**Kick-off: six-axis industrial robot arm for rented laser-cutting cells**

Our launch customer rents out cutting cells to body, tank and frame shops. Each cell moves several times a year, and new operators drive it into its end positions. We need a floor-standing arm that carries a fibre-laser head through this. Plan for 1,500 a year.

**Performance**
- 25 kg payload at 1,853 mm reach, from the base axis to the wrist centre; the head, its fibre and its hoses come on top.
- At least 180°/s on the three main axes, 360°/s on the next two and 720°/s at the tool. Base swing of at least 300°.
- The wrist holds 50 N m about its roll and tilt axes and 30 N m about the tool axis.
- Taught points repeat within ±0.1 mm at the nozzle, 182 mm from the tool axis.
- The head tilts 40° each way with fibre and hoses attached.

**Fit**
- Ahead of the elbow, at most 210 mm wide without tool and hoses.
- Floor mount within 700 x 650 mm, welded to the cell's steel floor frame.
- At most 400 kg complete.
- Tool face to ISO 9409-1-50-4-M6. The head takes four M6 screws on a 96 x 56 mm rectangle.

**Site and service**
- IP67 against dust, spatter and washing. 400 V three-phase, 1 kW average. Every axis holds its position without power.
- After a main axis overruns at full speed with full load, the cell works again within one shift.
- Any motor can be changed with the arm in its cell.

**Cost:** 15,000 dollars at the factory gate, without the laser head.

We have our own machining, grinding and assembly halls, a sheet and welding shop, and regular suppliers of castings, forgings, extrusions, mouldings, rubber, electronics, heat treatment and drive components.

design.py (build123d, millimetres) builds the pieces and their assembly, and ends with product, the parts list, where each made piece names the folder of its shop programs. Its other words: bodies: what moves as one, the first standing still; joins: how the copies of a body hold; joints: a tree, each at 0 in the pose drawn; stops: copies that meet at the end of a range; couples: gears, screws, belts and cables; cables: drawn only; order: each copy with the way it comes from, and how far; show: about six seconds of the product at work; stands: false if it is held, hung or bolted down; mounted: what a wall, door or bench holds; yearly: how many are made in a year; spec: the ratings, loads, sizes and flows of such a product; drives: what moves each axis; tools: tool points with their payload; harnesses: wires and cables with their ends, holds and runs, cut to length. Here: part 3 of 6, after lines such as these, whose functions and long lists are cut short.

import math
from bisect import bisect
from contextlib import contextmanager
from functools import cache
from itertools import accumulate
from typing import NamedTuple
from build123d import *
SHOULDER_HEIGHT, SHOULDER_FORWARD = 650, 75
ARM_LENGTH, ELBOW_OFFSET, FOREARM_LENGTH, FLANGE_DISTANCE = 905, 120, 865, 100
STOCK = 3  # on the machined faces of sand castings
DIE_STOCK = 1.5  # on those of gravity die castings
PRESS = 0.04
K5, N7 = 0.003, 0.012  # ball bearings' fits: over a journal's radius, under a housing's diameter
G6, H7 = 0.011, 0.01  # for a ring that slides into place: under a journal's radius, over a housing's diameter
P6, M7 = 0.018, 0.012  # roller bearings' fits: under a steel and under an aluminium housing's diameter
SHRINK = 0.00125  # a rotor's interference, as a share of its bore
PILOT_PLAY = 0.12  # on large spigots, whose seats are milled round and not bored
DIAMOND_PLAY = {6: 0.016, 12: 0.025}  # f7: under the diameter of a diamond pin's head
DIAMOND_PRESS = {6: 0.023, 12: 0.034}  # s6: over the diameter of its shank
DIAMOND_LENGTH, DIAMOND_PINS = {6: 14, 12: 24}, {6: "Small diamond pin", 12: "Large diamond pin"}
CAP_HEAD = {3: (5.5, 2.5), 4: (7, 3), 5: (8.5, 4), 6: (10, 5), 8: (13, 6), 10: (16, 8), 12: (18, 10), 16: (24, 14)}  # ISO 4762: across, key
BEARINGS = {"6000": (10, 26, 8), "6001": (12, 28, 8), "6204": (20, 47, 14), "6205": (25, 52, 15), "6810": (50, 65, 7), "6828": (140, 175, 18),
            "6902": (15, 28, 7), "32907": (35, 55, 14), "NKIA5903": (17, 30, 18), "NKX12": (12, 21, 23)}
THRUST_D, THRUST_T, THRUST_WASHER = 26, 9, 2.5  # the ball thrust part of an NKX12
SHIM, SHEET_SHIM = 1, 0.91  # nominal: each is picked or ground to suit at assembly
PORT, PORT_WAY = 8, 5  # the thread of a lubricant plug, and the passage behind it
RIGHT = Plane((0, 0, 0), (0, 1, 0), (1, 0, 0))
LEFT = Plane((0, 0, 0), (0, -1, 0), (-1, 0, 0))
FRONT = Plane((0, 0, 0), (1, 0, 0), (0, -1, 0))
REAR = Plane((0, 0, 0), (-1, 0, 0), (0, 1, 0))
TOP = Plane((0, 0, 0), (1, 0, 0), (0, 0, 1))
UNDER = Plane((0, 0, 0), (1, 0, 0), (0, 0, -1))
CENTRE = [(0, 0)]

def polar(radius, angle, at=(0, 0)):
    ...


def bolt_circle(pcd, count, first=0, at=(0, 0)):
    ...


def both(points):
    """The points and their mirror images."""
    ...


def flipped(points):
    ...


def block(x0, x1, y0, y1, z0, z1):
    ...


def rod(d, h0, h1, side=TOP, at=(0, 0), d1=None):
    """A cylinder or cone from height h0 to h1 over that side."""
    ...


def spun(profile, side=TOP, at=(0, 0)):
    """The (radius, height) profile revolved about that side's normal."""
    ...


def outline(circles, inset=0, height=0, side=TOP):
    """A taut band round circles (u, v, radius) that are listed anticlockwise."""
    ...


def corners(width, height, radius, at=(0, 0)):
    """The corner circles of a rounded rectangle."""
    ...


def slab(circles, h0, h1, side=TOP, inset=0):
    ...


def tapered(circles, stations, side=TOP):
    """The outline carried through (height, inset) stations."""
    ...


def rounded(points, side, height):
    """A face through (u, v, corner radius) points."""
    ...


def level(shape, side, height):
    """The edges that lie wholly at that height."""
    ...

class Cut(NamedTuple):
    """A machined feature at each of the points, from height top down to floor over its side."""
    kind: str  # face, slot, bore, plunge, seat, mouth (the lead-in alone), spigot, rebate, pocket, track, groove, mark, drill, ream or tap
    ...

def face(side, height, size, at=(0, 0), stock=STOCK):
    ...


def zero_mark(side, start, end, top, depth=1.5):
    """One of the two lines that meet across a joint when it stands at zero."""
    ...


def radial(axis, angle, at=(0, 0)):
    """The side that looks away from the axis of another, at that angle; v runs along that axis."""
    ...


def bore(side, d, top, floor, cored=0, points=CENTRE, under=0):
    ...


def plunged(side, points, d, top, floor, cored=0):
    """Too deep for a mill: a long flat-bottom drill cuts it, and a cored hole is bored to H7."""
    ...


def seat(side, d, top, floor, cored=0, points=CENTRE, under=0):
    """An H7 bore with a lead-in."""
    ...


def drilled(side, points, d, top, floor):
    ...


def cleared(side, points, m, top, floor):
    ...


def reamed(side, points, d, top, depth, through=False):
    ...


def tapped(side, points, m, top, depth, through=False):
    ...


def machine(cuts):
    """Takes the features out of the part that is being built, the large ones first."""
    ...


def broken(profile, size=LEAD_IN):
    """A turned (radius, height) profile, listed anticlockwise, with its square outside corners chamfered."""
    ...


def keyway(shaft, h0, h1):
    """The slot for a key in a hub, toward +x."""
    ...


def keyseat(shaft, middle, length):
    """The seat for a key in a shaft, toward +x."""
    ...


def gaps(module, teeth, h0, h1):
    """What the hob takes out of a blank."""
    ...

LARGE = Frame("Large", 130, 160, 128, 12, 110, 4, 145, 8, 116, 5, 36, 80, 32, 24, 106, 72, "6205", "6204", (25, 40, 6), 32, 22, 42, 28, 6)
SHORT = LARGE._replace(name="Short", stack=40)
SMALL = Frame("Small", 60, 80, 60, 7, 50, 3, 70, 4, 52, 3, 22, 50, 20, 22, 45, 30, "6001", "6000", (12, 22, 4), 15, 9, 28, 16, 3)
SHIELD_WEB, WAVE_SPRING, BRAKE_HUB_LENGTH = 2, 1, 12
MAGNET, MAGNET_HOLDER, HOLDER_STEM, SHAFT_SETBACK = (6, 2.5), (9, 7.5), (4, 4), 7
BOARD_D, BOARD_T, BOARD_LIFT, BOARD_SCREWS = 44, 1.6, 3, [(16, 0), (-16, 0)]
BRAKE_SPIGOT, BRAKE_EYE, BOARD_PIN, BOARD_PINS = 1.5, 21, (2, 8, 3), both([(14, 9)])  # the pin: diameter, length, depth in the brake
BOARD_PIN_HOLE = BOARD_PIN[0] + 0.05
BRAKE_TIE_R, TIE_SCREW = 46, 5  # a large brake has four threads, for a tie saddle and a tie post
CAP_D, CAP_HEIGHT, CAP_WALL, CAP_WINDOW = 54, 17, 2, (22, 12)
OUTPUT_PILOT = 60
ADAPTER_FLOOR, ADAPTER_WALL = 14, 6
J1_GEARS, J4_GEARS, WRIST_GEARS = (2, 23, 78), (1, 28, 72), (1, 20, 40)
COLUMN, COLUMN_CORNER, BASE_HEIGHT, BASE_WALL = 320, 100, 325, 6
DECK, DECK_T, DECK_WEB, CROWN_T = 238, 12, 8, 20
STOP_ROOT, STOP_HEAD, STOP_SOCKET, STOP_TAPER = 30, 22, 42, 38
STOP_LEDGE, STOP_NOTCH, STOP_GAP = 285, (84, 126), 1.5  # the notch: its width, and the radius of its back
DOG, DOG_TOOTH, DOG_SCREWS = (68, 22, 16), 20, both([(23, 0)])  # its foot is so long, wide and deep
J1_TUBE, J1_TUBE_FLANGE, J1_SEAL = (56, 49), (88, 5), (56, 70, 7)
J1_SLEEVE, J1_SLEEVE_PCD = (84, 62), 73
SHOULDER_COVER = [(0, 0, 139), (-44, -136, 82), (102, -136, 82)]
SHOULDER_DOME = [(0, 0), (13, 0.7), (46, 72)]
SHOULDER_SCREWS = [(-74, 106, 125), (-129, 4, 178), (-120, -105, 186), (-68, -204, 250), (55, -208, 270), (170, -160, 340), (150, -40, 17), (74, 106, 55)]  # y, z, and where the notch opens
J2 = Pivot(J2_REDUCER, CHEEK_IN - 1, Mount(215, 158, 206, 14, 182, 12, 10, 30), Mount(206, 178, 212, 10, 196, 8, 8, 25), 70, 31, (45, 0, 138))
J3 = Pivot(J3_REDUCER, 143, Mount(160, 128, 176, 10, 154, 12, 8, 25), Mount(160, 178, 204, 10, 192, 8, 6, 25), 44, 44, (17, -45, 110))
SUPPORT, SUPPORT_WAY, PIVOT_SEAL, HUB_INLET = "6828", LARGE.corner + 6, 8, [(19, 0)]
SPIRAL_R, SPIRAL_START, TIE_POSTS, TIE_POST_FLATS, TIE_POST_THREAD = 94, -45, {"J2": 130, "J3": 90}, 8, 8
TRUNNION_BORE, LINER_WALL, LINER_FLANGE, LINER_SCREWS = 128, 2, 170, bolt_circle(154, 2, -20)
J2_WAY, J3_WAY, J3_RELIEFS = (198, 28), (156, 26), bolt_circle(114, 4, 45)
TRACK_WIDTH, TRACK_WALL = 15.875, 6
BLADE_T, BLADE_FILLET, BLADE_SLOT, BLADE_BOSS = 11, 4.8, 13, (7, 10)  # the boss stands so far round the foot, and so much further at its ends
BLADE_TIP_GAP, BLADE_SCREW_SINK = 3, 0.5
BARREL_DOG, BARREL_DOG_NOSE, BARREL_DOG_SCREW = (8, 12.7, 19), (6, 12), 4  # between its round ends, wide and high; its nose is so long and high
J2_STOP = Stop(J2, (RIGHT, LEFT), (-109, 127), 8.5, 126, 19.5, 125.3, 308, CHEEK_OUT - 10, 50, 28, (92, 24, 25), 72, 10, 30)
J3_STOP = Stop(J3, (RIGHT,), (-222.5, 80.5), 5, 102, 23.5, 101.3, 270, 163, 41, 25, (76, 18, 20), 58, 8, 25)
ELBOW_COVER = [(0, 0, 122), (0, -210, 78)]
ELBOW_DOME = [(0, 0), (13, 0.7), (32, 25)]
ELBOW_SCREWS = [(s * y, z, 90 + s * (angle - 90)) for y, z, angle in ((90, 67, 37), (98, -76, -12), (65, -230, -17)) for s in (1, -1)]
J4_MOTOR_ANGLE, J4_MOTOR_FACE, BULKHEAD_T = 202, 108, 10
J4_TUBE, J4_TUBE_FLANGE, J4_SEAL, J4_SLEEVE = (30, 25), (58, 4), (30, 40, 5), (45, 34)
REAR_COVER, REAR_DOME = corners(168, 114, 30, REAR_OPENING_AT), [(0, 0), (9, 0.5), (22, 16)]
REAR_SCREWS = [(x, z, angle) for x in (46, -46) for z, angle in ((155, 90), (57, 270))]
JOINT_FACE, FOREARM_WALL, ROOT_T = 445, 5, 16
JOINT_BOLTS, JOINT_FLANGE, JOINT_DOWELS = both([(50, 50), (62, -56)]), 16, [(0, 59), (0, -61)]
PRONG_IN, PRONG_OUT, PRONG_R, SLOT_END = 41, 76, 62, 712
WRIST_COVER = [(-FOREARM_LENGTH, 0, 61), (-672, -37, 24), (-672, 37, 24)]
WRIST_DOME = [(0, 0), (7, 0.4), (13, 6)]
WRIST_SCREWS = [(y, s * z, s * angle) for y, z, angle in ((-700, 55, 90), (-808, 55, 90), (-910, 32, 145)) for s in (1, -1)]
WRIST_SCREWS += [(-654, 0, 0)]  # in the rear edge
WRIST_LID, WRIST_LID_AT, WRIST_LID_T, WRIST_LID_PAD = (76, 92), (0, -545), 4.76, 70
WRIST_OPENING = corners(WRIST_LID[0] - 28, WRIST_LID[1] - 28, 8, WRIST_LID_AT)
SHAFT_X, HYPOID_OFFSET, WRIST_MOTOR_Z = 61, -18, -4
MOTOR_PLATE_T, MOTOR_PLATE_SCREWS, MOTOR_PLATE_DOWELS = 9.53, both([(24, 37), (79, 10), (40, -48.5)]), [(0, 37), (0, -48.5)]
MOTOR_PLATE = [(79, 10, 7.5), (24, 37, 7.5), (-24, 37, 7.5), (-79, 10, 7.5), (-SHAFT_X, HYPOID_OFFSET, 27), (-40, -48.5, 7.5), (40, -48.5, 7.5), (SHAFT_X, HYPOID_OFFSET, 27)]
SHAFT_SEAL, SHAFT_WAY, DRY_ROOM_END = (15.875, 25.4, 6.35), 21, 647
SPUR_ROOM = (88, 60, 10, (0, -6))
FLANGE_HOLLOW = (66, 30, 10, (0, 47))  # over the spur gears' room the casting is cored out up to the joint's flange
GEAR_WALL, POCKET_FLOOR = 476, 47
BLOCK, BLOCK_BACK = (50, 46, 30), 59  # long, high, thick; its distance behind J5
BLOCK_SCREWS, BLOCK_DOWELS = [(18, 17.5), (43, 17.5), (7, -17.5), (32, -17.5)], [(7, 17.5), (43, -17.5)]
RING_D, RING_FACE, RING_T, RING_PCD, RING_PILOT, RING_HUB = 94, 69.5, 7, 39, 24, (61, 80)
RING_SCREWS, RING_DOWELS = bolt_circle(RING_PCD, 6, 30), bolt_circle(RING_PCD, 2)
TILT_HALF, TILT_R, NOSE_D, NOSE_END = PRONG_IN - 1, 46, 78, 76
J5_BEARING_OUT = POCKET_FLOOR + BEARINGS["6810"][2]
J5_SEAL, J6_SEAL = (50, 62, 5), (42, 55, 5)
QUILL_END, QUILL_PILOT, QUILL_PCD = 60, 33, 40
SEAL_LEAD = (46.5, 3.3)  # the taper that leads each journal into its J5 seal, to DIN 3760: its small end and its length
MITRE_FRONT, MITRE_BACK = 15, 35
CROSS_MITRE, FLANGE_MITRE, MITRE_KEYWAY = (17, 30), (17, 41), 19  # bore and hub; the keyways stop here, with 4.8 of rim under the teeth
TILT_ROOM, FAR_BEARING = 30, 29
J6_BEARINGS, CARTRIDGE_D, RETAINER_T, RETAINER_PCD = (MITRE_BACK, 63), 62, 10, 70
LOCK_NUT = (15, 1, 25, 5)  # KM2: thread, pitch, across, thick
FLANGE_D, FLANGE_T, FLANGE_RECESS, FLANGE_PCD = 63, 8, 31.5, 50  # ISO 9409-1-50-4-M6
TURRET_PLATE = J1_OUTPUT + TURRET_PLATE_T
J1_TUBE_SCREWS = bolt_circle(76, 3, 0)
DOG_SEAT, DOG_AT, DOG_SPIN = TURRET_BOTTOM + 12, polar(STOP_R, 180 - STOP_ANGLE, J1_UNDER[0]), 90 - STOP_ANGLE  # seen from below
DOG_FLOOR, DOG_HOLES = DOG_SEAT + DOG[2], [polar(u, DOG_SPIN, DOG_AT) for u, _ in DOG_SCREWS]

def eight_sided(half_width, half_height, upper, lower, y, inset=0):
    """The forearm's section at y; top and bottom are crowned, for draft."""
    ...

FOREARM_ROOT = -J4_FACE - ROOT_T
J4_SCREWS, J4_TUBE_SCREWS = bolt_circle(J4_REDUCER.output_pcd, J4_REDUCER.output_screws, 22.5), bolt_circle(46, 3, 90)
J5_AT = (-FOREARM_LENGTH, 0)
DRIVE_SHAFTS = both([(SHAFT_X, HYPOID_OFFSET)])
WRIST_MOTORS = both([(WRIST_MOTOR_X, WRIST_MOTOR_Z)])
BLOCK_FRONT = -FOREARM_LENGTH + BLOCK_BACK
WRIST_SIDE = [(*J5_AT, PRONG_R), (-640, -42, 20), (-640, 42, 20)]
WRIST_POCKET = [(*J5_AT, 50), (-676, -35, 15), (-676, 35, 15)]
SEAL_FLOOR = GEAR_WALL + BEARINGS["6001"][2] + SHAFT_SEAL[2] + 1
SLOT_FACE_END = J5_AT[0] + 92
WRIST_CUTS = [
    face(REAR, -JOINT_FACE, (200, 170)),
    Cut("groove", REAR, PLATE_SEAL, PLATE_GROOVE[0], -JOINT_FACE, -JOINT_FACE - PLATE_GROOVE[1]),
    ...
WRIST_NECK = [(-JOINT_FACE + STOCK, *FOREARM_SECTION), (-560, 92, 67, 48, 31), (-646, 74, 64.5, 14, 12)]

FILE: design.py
WRIST_ROOM = [(-GEAR_WALL - 12, 92, 68, 49, 32), (-560, 92, 67, 48, 31), (-636, 76.1, 64.8, 18, 14.2), (-648, 75.6, 61.5, 18, 16),
              (-662, 75.4, 60, 18, 16), (-SLOT_END + 7, 62, 54, 16, 16)]

def bolt_scoops(grow=0):
    """Room for the heads and the key of the four joint bolts."""
    start = JOINT_FACE + JOINT_FLANGE
    return [tapered([(x, z, 9), (x + math.copysign(50, x), z + math.copysign(10, z), 21)], [(start - grow, -grow), (start + 66 + grow, -grow)], FRONT)
            for x, z in JOINT_BOLTS]


def wrist_slot():
    """As cast: where the tilt housing swings, the prongs carry stock."""
    return slab(corners(2 * PRONG_IN, 300, 14, (0, -SLOT_END - 150)), -100, 100).cut(
        *[block(s * PRONG_IN - STOCK, s * PRONG_IN + STOCK, -1100, SLOT_FACE_END, -110, 110) for s in (1, -1)])


@cache
def wrist_outside():
    with BuildPart() as part:
        add(Solid.make_loft([eight_sided(*sizes, y) for y, *sizes in WRIST_NECK], ruled=True))
        add(tapered(WRIST_SIDE, [(-PRONG_OUT - STOCK, 0), (0, -2), (PRONG_OUT + STOCK, 0)], RIGHT))
        add([wrist_slot(), *bolt_scoops()], mode=Mode.SUBTRACT)
        add(tapered(corners(*WRIST_LID, 8, WRIST_LID_AT), [(56, -4), (WRIST_LID_PAD + 2, -1)]))
    return part.part


def shaft_way(s, d, y0, y1):
    """From a drive shaft out to the side wall."""
    return slab([(s * x, HYPOID_OFFSET, d / 2) for x in (SHAFT_X, 100)], y0, y1, FRONT)


@cache
def wrist_room():
    shell = Solid.make_loft([eight_sided(*sizes, y, FOREARM_WALL) for y, *sizes in WRIST_ROOM], ruled=True)
    with BuildPart() as part:
        add(shell)
        add(slab(corners(*FLANGE_HOLLOW), JOINT_FACE + JOINT_FLANGE, GEAR_WALL + 14, FRONT))
        add(slab(corners(WRIST_LID[0] + 4, WRIST_LID[1] + 4, 10, WRIST_LID_AT), 58, 80), mode=Mode.SUBTRACT)
        add(bolt_scoops(4), mode=Mode.SUBTRACT)
        for s in (1, -1):
            add([shaft_way(s, SHAFT_WAY + 2 * FOREARM_WALL, GEAR_WALL, SLOT_END), shaft_way(s, SHAFT_SEAL[1] + 10, GEAR_WALL, SEAL_FLOOR + 4),
                 block(s * 71 - 29, s * 71 + 29, -SLOT_END, -DRY_ROOM_END, -80, 80)], mode=Mode.SUBTRACT)
            add(shaft_way(s, SHAFT_WAY, SEAL_FLOOR + 4, DRY_ROOM_END + 20) & shell)
        add([rod(SHAFT_WAY - 1, JOINT_FACE - STOCK - 1, SEAL_FLOOR + 5, FRONT, at) for at in DRIVE_SHAFTS])
        add(slab(WRIST_OPENING, 50, WRIST_LID_PAD + 4))
        for side, s in ((RIGHT, 1), (LEFT, -1)):
            hollow = slab(WRIST_POCKET if s > 0 else flipped(WRIST_POCKET)[::-1], POCKET_FLOOR + 1.6, PRONG_OUT + STOCK + 1, side)
            add(hollow - rod(73, 0, J5_BEARING_OUT + 2, side, (s * J5_AT[0], 0)))
        add(rod(56, -PRONG_OUT, PRONG_OUT, RIGHT, J5_AT))
        add(slab(corners(*SPUR_ROOM), -GEAR_WALL - 5, -JOINT_FACE + STOCK + 1, REAR))
        add([rod(28, -GEAR_WALL + 1, -JOINT_FACE + STOCK + 1, REAR, at) for at in WRIST_MOTORS])
    return part.part


def make_wrist_body():
    with BuildPart() as part:
        add(wrist_outside())
        add(wrist_room(), mode=Mode.SUBTRACT)
        machine(WRIST_CUTS)
    return part.part


# ---------------------------------------------------------------- tilt housing
TILT_WALL, NOSE_CORE = TILT_HALF - TILT_ROOM, CARTRIDGE_D - 4
RETAINER_SCREWS = bolt_circle(RETAINER_PCD, 8, 22.5)
TILT_CUTS = [
    face(FRONT, NOSE_END, (NOSE_D + 8, NOSE_D + 8)),
    seat(FRONT, CARTRIDGE_D, NOSE_END, MITRE_BACK - 2, NOSE_CORE),
    tapped(FRONT, RETAINER_SCREWS, 3, NOSE_END, 7),
    zero_mark(RIGHT, (0, TILT_R - 9), (0, TILT_R), TILT_HALF, 3),
    face(LEFT, TILT_HALF, (2 * TILT_R + 8, 2 * TILT_R + 8)), face(RIGHT, TILT_HALF, (2 * TILT_R + 8, 2 * TILT_R + 8)),
    seat(LEFT, BEARINGS["6902"][1] - N7, TILT_HALF, TILT_ROOM - 1, 18), seat(RIGHT, QUILL_PILOT, TILT_HALF, TILT_ROOM - 1, 18),
    tapped(LEFT, RING_SCREWS, 5, TILT_HALF, TILT_WALL, through=True),
    reamed(LEFT, RING_DOWELS, 6, TILT_HALF, TILT_WALL, through=True),
    tapped(RIGHT, bolt_circle(QUILL_PCD, 6, 30), 4, TILT_HALF, TILT_WALL, through=True),
]


@cache
def tilt_outside():
    with BuildPart() as part:
        add(spun([(0, -TILT_HALF - 2), (TILT_R - 3, -TILT_HALF - 2), (TILT_R, 0), (TILT_R - 3, TILT_HALF + 2), (0, TILT_HALF + 2)], RIGHT))
        add(rod(NOSE_D, 0, NOSE_END + STOCK, FRONT))
    return part.part


@cache
def tilt_room():
    with BuildPart() as part:
        with BuildSketch(Plane.YZ):
            Circle(TILT_ROOM + 1)
        extrude(amount=TILT_ROOM, both=True)
        fillet(part.edges().filter_by(GeomType.CIRCLE), 3)
        add([rod(NOSE_CORE, 0, NOSE_END + STOCK + 1, FRONT), rod(18, -TILT_HALF - 3, TILT_HALF + 3, RIGHT)])
    return part.part


def make_tilt_housing():
    with BuildPart() as part:
        add(tilt_outside())
        add(tilt_room(), mode=Mode.SUBTRACT)
        machine(TILT_CUTS)
    return part.part


# ---------------------------------------------------------------- covers; z = 0 is the face on the gasket
class Cover(NamedTuple):
    circles: list
    dome: list  # (height, inset)
    blend: float
    wall: float
    screws: list
    screw: int
    flange: float  # under the screw heads
    notch: float
    dimples: list = []

    @property
    def points(self):
        return [p[:2] for p in self.screws]

    @property
    def cuts(self):
        box = outline(self.circles).bounding_box()
        return [face(UNDER, 0, (box.size.X + 8, box.size.Y + 8), (box.center().X, -box.center().Y), DIE_STOCK),
                cleared(UNDER, [(u, -v) for u, v in self.points], self.screw, 0, -self.flange)]


RIGHT_SHOULDER = Cover(SHOULDER_COVER, SHOULDER_DOME, 18, 5.5, SHOULDER_SCREWS, 6, 5, 19)
LEFT_SHOULDER = RIGHT_SHOULDER._replace(circles=flipped(SHOULDER_COVER)[::-1], screws=[(-y, z, 180 - angle) for y, z, angle in SHOULDER_SCREWS])
ELBOW_LID = Cover(ELBOW_COVER, ELBOW_DOME, 14, 4, ELBOW_SCREWS, 6, 5, 21)
REAR_LID = Cover(REAR_COVER, REAR_DOME, 10, 3.5, REAR_SCREWS, 5, 5, 13)
WRIST_LID_COVER = Cover(WRIST_COVER, WRIST_DOME, 4, 3, WRIST_SCREWS, 4, 4, 12, [(-892, 20)])


def cover_outside(cover):
    dome = tapered(cover.circles, [(-DIE_STOCK, 0), *cover.dome[1:]])
    dome = dome.fillet(cover.blend, level(dome, TOP, cover.dome[1][0]))
    dome, r, height = dome.fillet(cover.blend / 3, level(dome, TOP, cover.dome[2][0])), cover.notch / 2, cover.dome[2][0]
    return dome.cut(*[tapered([(u, v, r), (*polar(2 * r, angle, (u, v)), r)], [(cover.flange, 0), (height + 1, -0.035 * height)])
                      for u, v, angle in cover.screws], *[rod(3.6, height - 2, height + 1, at=p, d1=4.2) for p in cover.dimples])


def cover_room(cover):
    (knee, lean), (height, inset), wall = *cover.dome[1:], cover.wall
    shift = wall * math.tan(math.atan2(height - knee, inset - lean) / 2)
    drop = wall * math.tan(math.atan2(inset - lean, height - knee) / 2)
    room = tapered(cover.circles, [(-DIE_STOCK - 1, wall), (knee - drop, lean + wall), (height - wall, inset + shift)])
    room = room.fillet(max(cover.blend - wall, 1.5), level(room, TOP, knee - drop))
    boss = cover.notch + 1.6 * wall
    return room.cut(*[rod(boss, -DIE_STOCK - 2, height, TOP, at, boss + 0.1 * height) for at in cover.points],
                    *[rod(10, height - wall - 2, height, at=p, d1=12) for p in cover.dimples])


def cast_cover(cover):
    with BuildPart() as part:
        add(cover_outside(cover))
        add(cover_room(cover), mode=Mode.SUBTRACT)
        machine(cover.cuts)
    return part.part


def make_right_shoulder_cover():
    return cast_cover(RIGHT_SHOULDER)


def make_left_shoulder_cover():
    return cast_cover(LEFT_SHOULDER)


def make_elbow_cover():
    return cast_cover(ELBOW_LID)


def make_rear_cover():
    return cast_cover(REAR_LID)


def make_wrist_cover():
    return cast_cover(WRIST_LID_COVER)


# ---------------------------------------------------------------- motor shields and shafts
def eight_flats(across, h0, h1, draft=0):
    """An eight-sided body; with draft it narrows from h0 to h1."""
    rim = lambda size, h: Wire.make_polygon([(*polar(size / 2 / math.cos(math.pi / 8), 22.5 + 45 * k), h) for k in range(8)])
    return Solid.make_loft([rim(across, h0), rim(across - 2 * abs(h1 - h0) * math.tan(math.radians(draft)), h1)], ruled=True)


def tie_points(frame):
    return bolt_circle(frame.tie_pcd, 4, 45)


def mount_points(frame):
    return bolt_circle(frame.mount_pcd, 4, 45)


def front_bearing_floor(frame):
    """Depth of the front bearing's shoulder behind the mounting face."""
    return frame.seal[2] - frame.spigot_height + SHIELD_WEB


def front_shield_cuts(frame):
    (bore_d, outside, width), floor = BEARINGS[frame.front_bearing], front_bearing_floor(frame)
    return [face(TOP, frame.spigot_height, (frame.spigot + 8, frame.spigot + 8), stock=DIE_STOCK),
            Cut("spigot", TOP, CENTRE, frame.spigot - (PILOT_PLAY if frame.spigot > 100 else 0.05), frame.spigot_height, 0, frame.corner + 8),
            seat(TOP, frame.seal[1], frame.spigot_height, frame.spigot_height - frame.seal[2], bore_d + 3),
            bore(TOP, frame.seal[1] - 3, frame.spigot_height - frame.seal[2], -floor - 0.5, bore_d + 3),
            cleared(TOP, mount_points(frame), frame.mount_screw, 0, -frame.flange),
            face(UNDER, frame.front, (frame.flats + 6, frame.flats + 6), stock=DIE_STOCK),
            seat(UNDER, frame.cavity, frame.front, floor + width, frame.cavity - 5, under=outside - 5),
            seat(UNDER, outside - N7, floor + width, floor, outside - 5, under=bore_d + 3),
            tapped(UNDER, tie_points(frame), frame.tie_screw, frame.front, 2.6 * frame.tie_screw + 1)]


def front_shield_outside(frame):
    radius = (frame.square / math.sqrt(2) - frame.corner / 2) / (math.sqrt(2) - 1)
    flange = tapered(corners(frame.square, frame.square, radius), [(-frame.flange, 0), (DIE_STOCK, 0.035 * frame.flange)])
    return flange.fuse(eight_flats(frame.flats - 1, -frame.flange, -frame.front - DIE_STOCK, 1),
                       rod(frame.spigot + 3, 0, frame.spigot_height + DIE_STOCK, d1=frame.spigot + 2.5)).clean()


def front_shield(frame):
    with BuildPart() as part:
        add(front_shield_outside(frame))
        machine(front_shield_cuts(frame))
    return part.part


def brake_spigot(frame):
    return BEARINGS[frame.rear_bearing][1] - 6


def rear_shield_cuts(frame):
    """z = 0 is the face on the stator. The bearing's seat and the brake's are bored in line."""
    bore_d, outside, width = BEARINGS[frame.rear_bearing]
    floor, width = -frame.rear + SHIELD_WEB, width + WAVE_SPRING
    return [face(UNDER, frame.rear, (frame.flats + 6, frame.flats + 6), stock=DIE_STOCK),
            face(TOP, 0, (frame.flats + 6, frame.flats + 6), stock=DIE_STOCK),
            seat(TOP, frame.cavity, 0, floor + width, frame.cavity - 5, under=outside - 5),
            seat(TOP, outside + H7, floor + width, floor, outside - 5, under=outside - 11),
            plunged(TOP, CENTRE, brake_spigot(frame), floor, -frame.rear - 0.5, outside - 11),
            cleared(TOP, tie_points(frame), frame.tie_screw, 0, -frame.rear)]


def rear_shield_outside(frame):
    return eight_flats(frame.flats, DIE_STOCK, -frame.rear - DIE_STOCK, 1)


def rear_shield(frame):
    with BuildPart() as part:
        add(rear_shield_outside(frame))
        machine(rear_shield_cuts(frame))
    return part.part


def brake_hub(frame):
    return BEARINGS[frame.rear_bearing][0] - 1


def motor_shaft_profile(frame):
    front, rear = BEARINGS[frame.front_bearing], BEARINGS[frame.rear_bearing]
    first, tip = -front_bearing_floor(frame) - front[2], frame.shoulder + frame.shaft_length
    second, brake = frame.back + frame.brake + SHIELD_WEB + WAVE_SPRING + rear[2], frame.back + frame.brake
    collar, end, body = (rear[0] + 0.25 * (rear[1] - rear[0])) / 2, brake_hub(frame) / 2 - 0.005, frame.body * (1 + SHRINK) / 2
    return broken([(0, frame.back + SHAFT_SETBACK), (end, frame.back + SHAFT_SETBACK), (end, brake), (rear[0] / 2 + K5, brake), (rear[0] / 2 + K5, second),
                   (collar, second), (collar, second + 4), (body, second + 4), (body, first),
                   (front[0] / 2 + K5, first), (front[0] / 2 + K5, frame.shoulder), (frame.shaft / 2 - 0.005, frame.shoulder),
                   (frame.shaft / 2 - 0.005, tip), (0, tip)], 0.3)


def motor_keys(frame):
    """For the pinion and for the brake."""
    return [(frame.shaft, frame.shoulder + frame.shaft_length / 2, frame.key_length), (brake_hub(frame), frame.back + frame.brake - BRAKE_HUB_LENGTH / 2, 10)]


def motor_shaft_cuts(frame):
    return [tapped(TOP, CENTRE, frame.end_screw, frame.shoulder + frame.shaft_length, 2.5 * frame.end_screw),
            bore(UNDER, HOLDER_STEM[0], -frame.back - SHAFT_SETBACK, -frame.back - SHAFT_SETBACK - HOLDER_STEM[1] - 0.3)]


def motor_shaft(frame):
    with BuildPart() as part:
        add(spun(motor_shaft_profile(frame)))
        add([keyseat(*sizes) for sizes in motor_keys(frame)], mode=Mode.SUBTRACT)
        machine(motor_shaft_cuts(frame))
    return part.part


def make_large_front_shield():
    return front_shield(LARGE)


def make_small_front_shield():
    return front_shield(SMALL)


def make_large_rear_shield():
    return rear_shield(LARGE)


def make_small_rear_shield():
    return rear_shield(SMALL)


def make_large_motor_shaft():
    return motor_shaft(LARGE)


def make_short_motor_shaft():
    return motor_shaft(SHORT)


def make_small_motor_shaft():
    return motor_shaft(SMALL)


def make_encoder_board():
    with BuildPart() as part:
        with BuildSketch():
            Circle(BOARD_D / 2)
            with Locations(*BOARD_SCREWS):
                Circle(1.6, mode=Mode.SUBTRACT)
            with Locations(*BOARD_PINS):
                Circle(BOARD_PIN_HOLE / 2, mode=Mode.SUBTRACT)
        extrude(amount=BOARD_T)
    return part.part


CAP_RIM, CAP_SEAT = 0.2, 7


def cap_outside():
    cup = rod(CAP_D, CAP_RIM, CAP_HEIGHT, d1=CAP_D - 1.2)
    return cup.fillet(3, level(cup, TOP, CAP_HEIGHT))


def cap_wells():
    return [rod(6, CAP_SEAT, CAP_HEIGHT + 1, at=p, d1=6.5) for p in BOARD_SCREWS]


def cap_room():
    """The inside, with the window for the plug and the screw holes."""
    room = rod(CAP_D - 2 * CAP_WALL, CAP_RIM - 1, CAP_HEIGHT - CAP_WALL, d1=CAP_D - 2 * CAP_WALL - 1.1)
    room = room.fillet(1, level(room, TOP, CAP_HEIGHT - CAP_WALL))
    window = tapered(corners(CAP_WINDOW[0], 14, 1, (0, -CAP_D / 2 + 2)), [(CAP_RIM - 1, 0), (CAP_WINDOW[1], 0.6)])
    posts = [rod(8.4, BOARD_LIFT + BOARD_T, CAP_HEIGHT, at=p, d1=9.2) for p in BOARD_SCREWS]
    return room.cut(*posts).fuse(window, *[rod(3.5, 1, CAP_SEAT, at=p, d1=3.3) for p in BOARD_SCREWS]).clean()


def make_encoder_cap():
    with BuildPart() as part:
        add(cap_outside())
        add([cap_room(), *cap_wells()], mode=Mode.SUBTRACT)
    return part.part


# ---------------------------------------------------------------- gears
class Gear(NamedTuple):
    module: float
    teeth: int
    teeth_from: float
    teeth_to: float
    bore: float
    profile: list
    keyed: bool = True
    cuts: list = []


def pinion(module, teeth, frame, hub, width):
    """A pinion for the end of a motor shaft, with the teeth at its far end."""
    length, r, tip = frame.shaft_length + 0.5, frame.shaft / 2, module * (teeth + 2) / 2
    return Gear(module, teeth, length - width, length, frame.shaft,
                broken([(r, 0), (hub / 2, 0), (hub / 2, length - width), (tip, length - width), (tip, length), (r, length)], 0.3))


def tip_radius(gears):
    return gears[0] * (gears[2] + 2) / 2


J1_PINION = pinion(*J1_GEARS[:2], LARGE, 38, 22)
J4_PINION = pinion(*J4_GEARS[:2], SMALL, 20, 11)
WRIST_PINION = pinion(*WRIST_GEARS[:2], SMALL, 16.5, 11)
CENTRE_GEAR_SEAT = 22
CENTRE_GEAR = Gear(J1_GEARS[0], J1_GEARS[2], 0, 20, J1_SLEEVE[0],
                   broken([(J1_SLEEVE[1] / 2, 10), (66, 10), (66, 0), (tip_radius(J1_GEARS), 0), (tip_radius(J1_GEARS), 20),
                           (48, 20), (48, CENTRE_GEAR_SEAT + 4), (J1_SLEEVE[0] / 2, CENTRE_GEAR_SEAT + 4),
                           (J1_SLEEVE[0] / 2, CENTRE_GEAR_SEAT), (J1_SLEEVE[1] / 2, CENTRE_GEAR_SEAT)]), False,
                   [cleared(TOP, bolt_circle(J1_SLEEVE_PCD, 6), 5, CENTRE_GEAR_SEAT, 10)])
J4_GEAR = Gear(J4_GEARS[0], J4_GEARS[2], 0, 10, 42, broken([(21, 0), (tip_radius(J4_GEARS), 0), (tip_radius(J4_GEARS), 10), (21, 10)], 0.3), False)
WRIST_GEAR = Gear(WRIST_GEARS[0], WRIST_GEARS[2], 0, 10, 12,
                  broken([(6, 0), (tip_radius(WRIST_GEARS), 0), (tip_radius(WRIST_GEARS), 10), (11, 10), (11, 18), (6, 18)], 0.3))


def spur_gear(gear):
    with BuildPart() as part:
        add(spun(gear.profile))
        add(gaps(gear.module, gear.teeth, gear.teeth_from - 0.5, gear.teeth_to + 0.5), mode=Mode.SUBTRACT)
        if gear.keyed:
            add(keyway(gear.bore, 0, max(h for _, h in gear.profile)), mode=Mode.SUBTRACT)
        machine(gear.cuts)
    return part.part


def make_j1_pinion():
    return spur_gear(J1_PINION)


def make_centre_gear():
    return spur_gear(CENTRE_GEAR)


def make_j4_pinion():
    return spur_gear(J4_PINION)


def make_j4_gear():
    return spur_gear(J4_GEAR)


def make_wrist_pinion():
    return spur_gear(WRIST_PINION)


def make_wrist_gear():
    return spur_gear(WRIST_GEAR)


# ---------------------------------------------------------------- turned pieces
class Turned(NamedTuple):
    profile: list
    cuts: list = []
    keyseats: list = []  # (shaft, middle, length)
    ground: list = []  # the radii of journals, bearing bores and seal tracks
    thread: tuple = ()  # on the lower end: diameter, pitch, length


def turned(piece):
    with BuildPart() as part:
        add(spun(piece.profile))
        for seat_sizes in piece.keyseats:
            add(keyseat(*seat_sizes), mode=Mode.SUBTRACT)
        machine(piece.cuts)
    return part.part


HUB_WEB, HUB_WALL, GREASE_CAP = 10, 7, (20, 4)


def hub(pivot):
    """z = 0 lies on the reducer's carrier."""
    drive, mount = pivot.reducer, pivot.hub
    neck, top, pilot, cup = mount.floor - pivot.output, mount.top - pivot.output, (mount.pilot - PILOT_PLAY) / 2, mount.pilot / 2 - HUB_WALL
    profile = [(GREASE_CAP[0] / 2, -4), (OUTPUT_PILOT / 2 - 0.01, -4), (OUTPUT_PILOT / 2 - 0.01, 0), (pilot, 0), (pilot, neck), (mount.flange / 2, neck),
               (mount.flange / 2, top), (cup, top), (cup, HUB_WEB), (GREASE_CAP[0] / 2, HUB_WEB)]
    return Turned(broken(profile), [cleared(TOP, bolt_circle(drive.output_pcd, drive.output_screws), drive.output_screw, HUB_WEB, 0),
                                    cleared(TOP, mount.points, mount.screw, top, neck), tapped(TOP, HUB_INLET, PORT, HUB_WEB, HUB_WEB + 4, through=True)])


TRUNNION_END = 2 - PIVOT_SEAL - BEARINGS[SUPPORT][2]


def trunnion(pivot):
    """z = 0 lies 2 inside the end of the barrel. The load stands still on the journal, so it slides in its bearing and lets it float."""
    mount, journal, way = pivot.trunnion, BEARINGS[SUPPORT][0] / 2 - G6, TRUNNION_BORE / 2
    neck, top, pilot = mount.floor - pivot.output, mount.top - pivot.output, (mount.pilot - PILOT_PLAY) / 2
    profile = [(way, TRUNNION_END), (journal - 1.5, TRUNNION_END), (journal, TRUNNION_END + 3), (journal, 3), (pilot, 3), (pilot, neck),
               (mount.flange / 2, neck), (mount.flange / 2, top), (way + 2, top), (way, top - 2)]
    return Turned(broken(profile), [cleared(TOP, mount.points, mount.screw, top, neck), tapped(TOP, LINER_SCREWS, 4, top, 9),
                                    tapped(TOP, [polar(SPIRAL_R, SPIRAL_START)], TIE_SCREW, top, mount.flange_t, True)], [], [journal])


LINER_LENGTH, LINER_DRAFT = J3.trunnion.top - J3.output - TRUNNION_END + 2, 1


def liner_outside():
    """z = 0 lies on the trunnion's flange."""
    d = TRUNNION_BORE - 0.3
    body = rod(d - 2 * LINER_DRAFT, -LINER_LENGTH, 0, d1=d) + rod(LINER_FLANGE - 0.2, 0, LINER_WALL, d1=LINER_FLANGE)
    return body.fillet(2, [min(level(body, TOP, 0), key=lambda e: e.radius)])


def liner_room():
    """The bore with its rounded mouth, and the screw holes."""
    r = (TRUNNION_BORE - 0.3) / 2 - LINER_WALL
    mouth = rounded([(0, -LINER_LENGTH - 1, 0), (r - LINER_DRAFT, -LINER_LENGTH - 1, 0), (r, LINER_WALL, 4), (r + 6, LINER_WALL, 0), (r + 6, LINER_WALL + 1, 0), (0, LINER_WALL + 1, 0)], FRONT, 0)
    return [Solid.revolve(mouth, 360, Axis.Z), *[rod(4.4, -1, LINER_WALL + 1, at=p, d1=4.6) for p in LINER_SCREWS]]


def make_trunnion_liner():
    with BuildPart() as part:
        add(liner_outside())
        add(liner_room(), mode=Mode.SUBTRACT)
    return part.part


def adapter(pivot):
    """z = 0 is the face for the motor. J2's reaches in past the barrel's threads."""
    drive, rim, step, (height, angle, _) = pivot.reducer, (pivot.reducer.outside - PILOT_PLAY) / 2, pivot.adapter - pivot.rim, pivot.outlet
    cup, ledge = (J2_WAY[0] / 2 - 1 - ADAPTER_WALL, pivot.output + drive.case_end - 2 - pivot.motor) if step else (drive.spigot / 2, None)
    outside = [(cup + ADAPTER_WALL, 0), (cup + ADAPTER_WALL, step)] if step else []
    inside = [(drive.spigot / 2, ledge), (cup, ledge)] if step else []
    profile = [(LARGE.spigot / 2, 0), *outside, (rim, step), (rim, pivot.adapter), (drive.spigot / 2, pivot.adapter), *inside,
               (cup, ADAPTER_FLOOR), (LARGE.spigot / 2, ADAPTER_FLOOR)]
    return Turned(broken(profile), [cleared(TOP, drive.case_points, drive.case_screw, pivot.adapter, step),
                                    tapped(TOP, mount_points(LARGE), 8, ADAPTER_FLOOR, ADAPTER_FLOOR, through=True),
                                    drilled(radial(TOP, angle), [(0, height)], PORT_WAY, rim, cup - 0.5)])


def cable_tube(sizes, flange, length, screws):
    """z = 0 is the underside of the flange."""
    outer, inner, (wide, thick) = sizes[0] / 2 - 0.015, sizes[1] / 2, flange
    profile = [(inner, -length), (outer - 0.8, -length), (outer, -length + 2), (outer, 0), (wide / 2, 0), (wide / 2, thick), (inner, thick)]
    return Turned(broken(profile), [cleared(TOP, screws, 4, thick, 0)])


TONGUE, TONGUE_SLIT, BARB = (8, 12), 1.5, 0.7  # a tube liner's tongues are so wide and long; their barbs stand so far over the tube's bore


class Liner(NamedTuple):
    profile: list
    barb: list


def tube_liner(sizes, length):
    """It keeps the harness off the steel; two barbs snap out behind the tube's end. Its bore widens toward both ends, for draft. z = 0 is the underside of its collar"""
    outer, waist, end, catch = sizes[1] / 2 - 0.1, sizes[1] / 2 - LINER_WALL - 0.2, -length - 4, -length - 0.4
    mouth, crest = waist + length / 200, sizes[1] / 2 + BARB
    return Liner([(mouth + 0.5, end), (outer - 0.2, end), (outer, catch), (outer, 0), (outer + 3, 0),
                  (outer + 3, LINER_WALL), (mouth + 1.5, LINER_WALL), (mouth, 0.5), (waist, -length / 2), (mouth, end + 1)],
                 [(outer - 0.2, end), (crest, catch - 0.8), (crest, catch), (outer - 0.2, catch)])


def with_tongues(sleeve, liner):
    """Each barb stands on a tongue between two slits, which bends inward while it slides through the tube."""
    (wide, long), end = TONGUE, min(z for _, z in liner.barb)
    reach, aside = max(r for r, _ in liner.barb) + 1, (wide + TONGUE_SLIT) / 2
    with BuildPart() as part:
        add(sleeve)
        add(spun(liner.barb) & block(-reach, reach, -wide / 2, wide / 2, end, 0))
        add([slab([(y, z, TONGUE_SLIT / 2) for z in (end, end + long)], -reach, reach, RIGHT) for y in (aside, -aside)], mode=Mode.SUBTRACT)
    return part.part


J2_HUB, J3_HUB, J2_TRUNNION, J3_TRUNNION, J2_ADAPTER, J3_ADAPTER = hub(J2), hub(J3), trunnion(J2), trunnion(J3), adapter(J2), adapter(J3)
J1_TUBE_LENGTH, J4_TUBE_LENGTH = SHOULDER_HEIGHT + TURRET_PLATE - DECK, -FOREARM_ROOT - J4_MOTOR_FACE
J1_CABLE_TUBE, J1_LINER = cable_tube(J1_TUBE, J1_TUBE_FLANGE, J1_TUBE_LENGTH, J1_TUBE_SCREWS), tube_liner(J1_TUBE, J1_TUBE_LENGTH + J1_TUBE_FLANGE[1])
J4_CABLE_TUBE, J4_LINER = cable_tube(J4_TUBE, J4_TUBE_FLANGE, J4_TUBE_LENGTH, J4_TUBE_SCREWS), tube_liner(J4_TUBE, J4_TUBE_LENGTH + J4_TUBE_FLANGE[1])
STOP_TOP, STOP_SHANK = SHOULDER_HEIGHT + DOG_SEAT - STOP_GAP - STOP_LEDGE, (STOP_ROOT + PRESS) / 2
STOP_PIN = Turned(broken([(0, -STOP_SOCKET), (STOP_SHANK, -STOP_SOCKET), (STOP_SHANK, 1), (STOP_HEAD / 2, STOP_TAPER), (STOP_HEAD / 2, STOP_TOP), (0, STOP_TOP)], 0.8))
STEM_R = HOLDER_STEM[0] / 2 - 0.015

MAGNET_CUP = Turned(broken([(0, -HOLDER_STEM[1]), (STEM_R, -HOLDER_STEM[1]), (STEM_R, 0), (MAGNET_HOLDER[0] / 2, 0),
                            (MAGNET_HOLDER[0] / 2, MAGNET_HOLDER[1]), (0, MAGNET_HOLDER[1])], 0.3),
                    [bore(TOP, MAGNET[0] + 0.1, MAGNET_HOLDER[1], MAGNET_HOLDER[1] - MAGNET[1])])

# Along the wrist's drive shafts, z = 0 is the rear face of the wrist body.
GEAR_SEAT, DRIVE_SHAFT_D, SEAL_TRACK = 12, SHAFT_SEAL[0], (15.8, 10)  # the track is plunge ground: diameter, length
SHAFT_SHOULDER = GEAR_WALL + BEARINGS["6001"][2] - JOINT_FACE
BLOCK_NOSE, PINION_NUT, TAIL_D = -BLOCK_FRONT - JOINT_FACE, 6, 10
PINION_BACK, NUT_FACE = BLOCK_NOSE + THRUST_T + SHIM, BLOCK_NOSE - BLOCK[0] - THRUST_T
TAIL = NUT_FACE - PINION_NUT - 1
SLEEVE_LENGTH, SLEEVE_GRIP, SLEEVE_FLOAT = 33, 16, 0.6
SLEEVE_BACK, TRACK_END = TAIL - SLEEVE_FLOAT - SLEEVE_LENGTH, SHAFT_SHOULDER + SEAL_TRACK[1]
DRIVE_SHAFT = Turned(broken([(0, GEAR_SEAT + 0.5), (6 + K5, GEAR_SEAT + 0.5), (6 + K5, SHAFT_SHOULDER), (SEAL_TRACK[0] / 2, SHAFT_SHOULDER),
                             (SEAL_TRACK[0] / 2, TRACK_END), (DRIVE_SHAFT_D / 2, TRACK_END), (DRIVE_SHAFT_D / 2, SLEEVE_BACK - 3),
                             (DRIVE_SHAFT_D / 2 - 1.1, SLEEVE_BACK), (TAIL_D / 2 - 0.01, SLEEVE_BACK),
                             (TAIL_D / 2 - 0.01, SLEEVE_BACK + SLEEVE_GRIP), (0, SLEEVE_BACK + SLEEVE_GRIP)]),
                     [tapped(UNDER, CENTRE, 4, -GEAR_SEAT - 0.5, 9.5)],
                     [(12, GEAR_SEAT + 9, 12), (TAIL_D, SLEEVE_BACK + SLEEVE_GRIP / 2, 12)], [6 + K5, TAIL_D / 2 - 0.01])
SLEEVE = Turned(broken([(TAIL_D / 2, 0), (9, 0), (9, SLEEVE_LENGTH), (TAIL_D / 2, SLEEVE_LENGTH)]))

# Along J5 and J6, z counts from the wrist centre. Shims under the collars preload J5's bearings, and one under each ring gear sets its mesh.
# The shafts are turned from bar that is bought quenched and tempered to 32 HRC.
JOURNAL, COLLAR, COLLAR_FACE = BEARINGS["6810"][0] / 2 + K5, 27.25, J5_BEARING_OUT + SHIM
QUILL_BORE, CROSS_JOURNAL, FAR_JOURNAL = (BEARINGS["NKIA5903"][1] - P6) / 2, CROSS_MITRE[0] / 2 + K5, BEARINGS["6902"][0] / 2 + K5
RING_BACK, RING_SEAT = RING_FACE + RING_T, RING_FACE - SHEET_SHIM
JOURNAL_NOSE = [(SEAL_LEAD[0] / 2, TILT_HALF), (JOURNAL, TILT_HALF + SEAL_LEAD[1])]
HUB_PILOT, HUB_END = BEARINGS["6902"][1] / 2 - 0.02, TILT_HALF - 3.5
J5_HUB = Turned(broken([(0, HUB_END), (HUB_PILOT, HUB_END), (HUB_PILOT, TILT_HALF), *JOURNAL_NOSE,
                        (JOURNAL, COLLAR_FACE), (COLLAR, COLLAR_FACE), (COLLAR, RING_SEAT),
                        (RING_PILOT / 2 - 0.01, RING_SEAT), (RING_PILOT / 2 - 0.01, RING_BACK - 1), (0, RING_BACK - 1)]),
                [bore(UNDER, 22, -HUB_END, -TILT_HALF - 3), cleared(TOP, RING_SCREWS, 5, RING_SEAT, TILT_HALF),
                 reamed(TOP, RING_DOWELS, 6, RING_SEAT, RING_SEAT - TILT_HALF, through=True)], [], [JOURNAL])
QUILL_IN, QUILL_SEAT = MITRE_BACK + SHIM, QUILL_END - 4
QUILL_SHOULDER, CROSS_END = QUILL_IN + BEARINGS["NKIA5903"][2], -FAR_BEARING - BEARINGS["6902"][2]
QUILL = Turned(broken([(QUILL_BORE, QUILL_IN), (QUILL_PILOT / 2 - 0.01, QUILL_IN), (QUILL_PILOT / 2 - 0.01, TILT_HALF), *JOURNAL_NOSE,
                       (JOURNAL, COLLAR_FACE), (COLLAR, COLLAR_FACE), (COLLAR, QUILL_END),
                       (13.5, QUILL_END), (13.5, QUILL_SHOULDER), (QUILL_BORE, QUILL_SHOULDER)], 0.4),
               [bore(TOP, 7.5, QUILL_END, QUILL_SEAT, 0, bolt_circle(QUILL_PCD, 6, 30)), cleared(TOP, bolt_circle(QUILL_PCD, 6, 30), 4, QUILL_SEAT, TILT_HALF)],
               [], [JOURNAL, QUILL_BORE])
MITRE_KEY, RING_KEY, FLANGE_KEY = (CROSS_MITRE[0], 26.5, 14), (CROSS_MITRE[0], 70, 16), (FLANGE_MITRE[0], 26.5, 14)
# Both shims are picked beforehand, from the gauged housing and the gears' marked distances. The mitre gear slips over a pilot until it has found its key. A stud in
# the shaft's end thread then draws each gear home with 8 kN, so no force passes through a bearing; a puller takes the ring off again
CROSS_COLLAR, CROSS_PILOT, PILOT_END, CROSS_WASHER = 21, CROSS_MITRE[0] / 2 - 0.03, 22, (20, 2, 16)
CROSS_SHAFT = Turned(broken([(0, CROSS_END + 0.5), (FAR_JOURNAL, CROSS_END + 0.5), (FAR_JOURNAL, MITRE_FRONT + 0.5), (CROSS_PILOT, MITRE_FRONT + 0.5),
                             (CROSS_PILOT, PILOT_END), (CROSS_JOURNAL, PILOT_END), (CROSS_JOURNAL, QUILL_SHOULDER), (CROSS_COLLAR / 2, QUILL_SHOULDER), (CROSS_COLLAR / 2, RING_HUB[0] - SHIM),
                             (CROSS_JOURNAL, RING_HUB[0] - SHIM), (CROSS_JOURNAL, RING_HUB[1] - 0.5), (0, RING_HUB[1] - 0.5)], 0.4),
                     [tapped(UNDER, CENTRE, 6, -CROSS_END - 0.5, 15), tapped(TOP, CENTRE, 6, RING_HUB[1] - 0.5, 15)],
                     [MITRE_KEY, RING_KEY], [FAR_JOURNAL, CROSS_PILOT, CROSS_JOURNAL])
CROSS_SPACER = Turned(broken([(7.55, -FAR_BEARING), (9.4, -FAR_BEARING), (9.4, MITRE_FRONT), (7.55, MITRE_FRONT)], 0.3))
CONE_R, CUP_R, CONE_WIDTH = BEARINGS["32907"][0] / 2 + K5, (BEARINGS["32907"][1] - P6) / 2, BEARINGS["32907"][2]
CONE_GAP, J6_BEARING_OUT = (J6_BEARINGS[0] + CONE_WIDTH, J6_BEARINGS[1]), J6_BEARINGS[1] + CONE_WIDTH
FLANGE_BACK, FLANGE_END, FLANGE_SEAT = FLANGE_DISTANCE - FLANGE_T, MITRE_FRONT - LOCK_NUT[3], FLANGE_MITRE[0] / 2 + K5
FLANGE_SCREWS, FLANGE_DOWEL = bolt_circle(FLANGE_PCD, 4, 45), [(0, FLANGE_PCD / 2)]
FLANGE = Turned(broken([(0, FLANGE_END), (LOCK_NUT[0] / 2, FLANGE_END), (LOCK_NUT[0] / 2, MITRE_FRONT + 2.5), (FLANGE_SEAT, MITRE_FRONT + 2.5),
                        (FLANGE_SEAT, MITRE_BACK + 0.3), (CONE_R, MITRE_BACK + 0.3), (CONE_R, J6_BEARING_OUT),
                        (J6_SEAL[0] / 2, J6_BEARING_OUT), (J6_SEAL[0] / 2, FLANGE_BACK),
                        (FLANGE_D / 2, FLANGE_BACK), (FLANGE_D / 2, FLANGE_DISTANCE), (0, FLANGE_DISTANCE)]),
                [seat(TOP, FLANGE_RECESS, FLANGE_DISTANCE, FLANGE_DISTANCE - 6),
                 tapped(TOP, FLANGE_SCREWS, 6, FLANGE_DISTANCE, FLANGE_T, through=True), reamed(TOP, FLANGE_DOWEL, 6, FLANGE_DISTANCE, FLANGE_T, through=True),
                 zero_mark(TOP, (0, 3 - FLANGE_D / 2), (0, -1 - FLANGE_D / 2), FLANGE_DISTANCE, 3)],
                [FLANGE_KEY], [FLANGE_SEAT, CONE_R, J6_SEAL[0] / 2], (*LOCK_NUT[:2], LOCK_NUT[3] + 0.8))
FLANGE_SPACER = Turned(broken([(CONE_R + 0.047, CONE_GAP[0]), (21, CONE_GAP[0]), (21, CONE_GAP[1]), (CONE_R + 0.047, CONE_GAP[1])], 0.3))
RETAINER_SEAT, RETAINER_END = NOSE_END + SHEET_SHIM, NOSE_END + RETAINER_T
RETAINER = Turned(broken([(CUP_R, MITRE_BACK), (CARTRIDGE_D / 2 - 0.01, MITRE_BACK), (CARTRIDGE_D / 2 - 0.01, RETAINER_SEAT), (NOSE_D / 2, RETAINER_SEAT),
                          (NOSE_D / 2, RETAINER_END), (CUP_R, RETAINER_END), (CUP_R, CONE_GAP[1]), (24, CONE_GAP[1]), (24, CONE_GAP[0]), (CUP_R, CONE_GAP[0])]),
                  [cleared(TOP, RETAINER_SCREWS, 3, RETAINER_END, RETAINER_SEAT), zero_mark(TOP, (0, 7 - NOSE_D / 2), (0, -1 - NOSE_D / 2), RETAINER_END)],
                  [], [CUP_R, CARTRIDGE_D / 2 - 0.01])


def make_magnet_holder():
    return turned(MAGNET_CUP)


def make_j2_hub():
    return turned(J2_HUB)


def make_j3_hub():
    return turned(J3_HUB)


def make_j2_trunnion():
    return turned(J2_TRUNNION)


def make_j3_trunnion():
    return turned(J3_TRUNNION)


def make_j2_adapter():
    return turned(J2_ADAPTER)


def make_j3_adapter():
    return turned(J3_ADAPTER)


def make_j1_cable_tube():
    return turned(J1_CABLE_TUBE)


def make_j4_cable_tube():
    return turned(J4_CABLE_TUBE)


def make_j1_tube_liner():
    return with_tongues(spun(J1_LINER.profile), J1_LINER)


def make_j4_tube_liner():
    return with_tongues(spun(J4_LINER.profile), J4_LINER)


def make_stop_pin():
    return turned(STOP_PIN)


def diamond_blank(d):
    """The shank is one diameter long; it is pressed in, and the head slips into the other piece."""
    shank, head, length = (d + DIAMOND_PRESS[d]) / 2, (d - DIAMOND_PLAY[d]) / 2, DIAMOND_LENGTH[d]
    return Turned(broken([(0, 0), (shank, 0), (shank, d), (head, d), (head, length), (0, length)], 0.1 * d), ground=[shank, head])


def diamond_plan(d):
    """It leaves two lands of a sixth of the diameter, toward +y and -y."""
    return [(u * d, v * d, 0.07 * d) for u, v in ((0.25, 0), (0, 0.5), (-0.25, 0), (0, -0.5))]


def diamond_pin(d):
    with BuildPart() as part:
        add(turned(diamond_blank(d)))
        add(rod(2 * d, d, DIAMOND_LENGTH[d]) - slab(diamond_plan(d), d, DIAMOND_LENGTH[d]), mode=Mode.SUBTRACT)
    return part.part


def make_small_diamond_pin():
    return diamond_pin(6)


def make_large_diamond_pin():
    return diamond_pin(12)


def make_drive_shaft():
    return turned(DRIVE_SHAFT)


def make_coupling_sleeve():
    with BuildPart() as part:
        add(spun(SLEEVE.profile))
        add(keyway(TAIL_D, 0, SLEEVE_LENGTH), mode=Mode.SUBTRACT)
    return part.part


def make_j5_hub():
    return turned(J5_HUB)


def make_j6_quill():
    return turned(QUILL)


def make_cross_shaft():
    return turned(CROSS_SHAFT)


def make_cross_spacer():
    return turned(CROSS_SPACER)


def make_tool_flange():
    return turned(FLANGE)


def make_flange_spacer():
    return turned(FLANGE_SPACER)


def make_bearing_retainer():
    return turned(RETAINER)


# ---------------------------------------------------------------- milled pieces
BLOCK_FOOT = SHAFT_X - POCKET_FLOOR
NEEDLE_SEAT = BEARINGS["NKX12"][1] - M7
BLOCK_CUTS = [seat(REAR, NEEDLE_SEAT, BLOCK[0], -0.3), Cut("mouth", FRONT, CENTRE, NEEDLE_SEAT, 0, -7),
              cleared(RIGHT, BLOCK_SCREWS, 4, BLOCK[2] - BLOCK_FOOT, -BLOCK_FOOT), reamed(LEFT, flipped(BLOCK_DOWELS), 6, BLOCK_FOOT, 9)]


def make_pinion_block():
    with BuildPart() as part:
        with Locations((BLOCK[2] / 2 - BLOCK_FOOT, BLOCK[0] / 2, 0)):
            Box(BLOCK[2], BLOCK[0], BLOCK[1])
        machine(BLOCK_CUTS)
    return part.part


DOG_PLAN, DOG_SCREW_SEAT = [(*p, DOG[1] / 2) for p in DOG_SCREWS], DOG[2] - 8.5
DOG_HEIGHT = SHOULDER_HEIGHT + DOG_FLOOR - BASE_HEIGHT - STOP_GAP
DOG_CUTS = [*(face(TOP, DOG[2], (40, 40), at, DOG_HEIGHT - DOG[2]) for at in both([(DOG_TOOTH / 2 + 20, 0)])),
            plunged(TOP, DOG_SCREWS, 14, DOG[2], DOG_SCREW_SEAT), cleared(TOP, DOG_SCREWS, 8, DOG_SCREW_SEAT, 0)]


def make_stop_dog():
    """z = 0 lies on the floor of its pocket, which takes the blow off the screws."""
    with BuildPart() as part:
        add(slab(DOG_PLAN, 0, DOG_HEIGHT))
        machine(DOG_CUTS)
    return part.part


def blade_foot(stop):
    return [(*p, stop.foot[1] / 2) for p in both([(stop.foot[0] / 2, 0)])]


def blade_cuts(stop):
    points = [p[:2] for p in blade_foot(stop)]
    return [plunged(TOP, points, CAP_HEAD[stop.screw][0] + 1, stop.foot[2], stop.screw_seat), cleared(TOP, points, stop.screw, stop.screw_seat, 0)]


def stop_blade(stop):
    """z = 0 lies on the floor of its pocket, which takes the blow off the screws. It tapers, so that most of its length yields, and is left soft."""
    half = [(stop.foot[0] / 2, 1, 0), (stop.foot[0] / 2, 0, 0), (stop.root / 2, 0, BLADE_FILLET), (stop.tip / 2, -stop.length, 0)]
    with BuildPart() as part:
        add(slab(blade_foot(stop), 0, stop.foot[2]))
        extrude(rounded(half + flipped(half)[::-1], FRONT, 0), BLADE_T / 2, both=True)
        machine(blade_cuts(stop))
    return part.part


def make_j2_stop_blade():
    return stop_blade(J2_STOP)


def make_j3_stop_blade():
    return stop_blade(J3_STOP)


BARREL_DOG_PLAN = [(x, 0, TRACK_WIDTH / 2 - 0.03) for x in (BARREL_DOG[0], 0)]
BARREL_DOG_SEAT = BARREL_DOG[2] - BARREL_DOG_SCREW - BLADE_SCREW_SINK
BARREL_DOG_CUTS = [face(TOP, BARREL_DOG_NOSE[1], (40, 40), (BARREL_DOG[0] + TRACK_WIDTH / 2 - BARREL_DOG_NOSE[0] + 20, 0), BARREL_DOG[2] - BARREL_DOG_NOSE[1]),
                   plunged(TOP, CENTRE, CAP_HEAD[BARREL_DOG_SCREW][0] + 1, BARREL_DOG[2], BARREL_DOG_SEAT), cleared(TOP, CENTRE, BARREL_DOG_SCREW, BARREL_DOG_SEAT, 0)]


def make_barrel_dog():
    """Its round back lies in the end of the track, which takes the blow off the screw. The nose, toward +x, is lower than the back, so that the blade meets it at mid height."""
    with BuildPart() as part:
        add(slab(BARREL_DOG_PLAN, 0, BARREL_DOG[2]))
        Box(100, BARREL_DOG[1], 100, mode=Mode.INTERSECT)
        machine(BARREL_DOG_CUTS)
    return part.part


MOTOR_PLATE_CUTS = [seat(TOP, SMALL.spigot, MOTOR_PLATE_T, -1, 0, WRIST_MOTORS), cleared(TOP, MOTOR_PLATE_SCREWS, 5, MOTOR_PLATE_T, 0),
                    reamed(TOP, MOTOR_PLATE_DOWELS, 6, MOTOR_PLATE_T, MOTOR_PLATE_T, through=True),
                    tapped(TOP, [p for at in WRIST_MOTORS for p in bolt_circle(SMALL.mount_pcd, 4, 45, at)], 4, MOTOR_PLATE_T, MOTOR_PLATE_T, through=True)]


def make_wrist_motor_plate():
    with BuildPart() as part:
        add(slab(MOTOR_PLATE, 0, MOTOR_PLATE_T))
        machine(MOTOR_PLATE_CUTS)
    return part.part
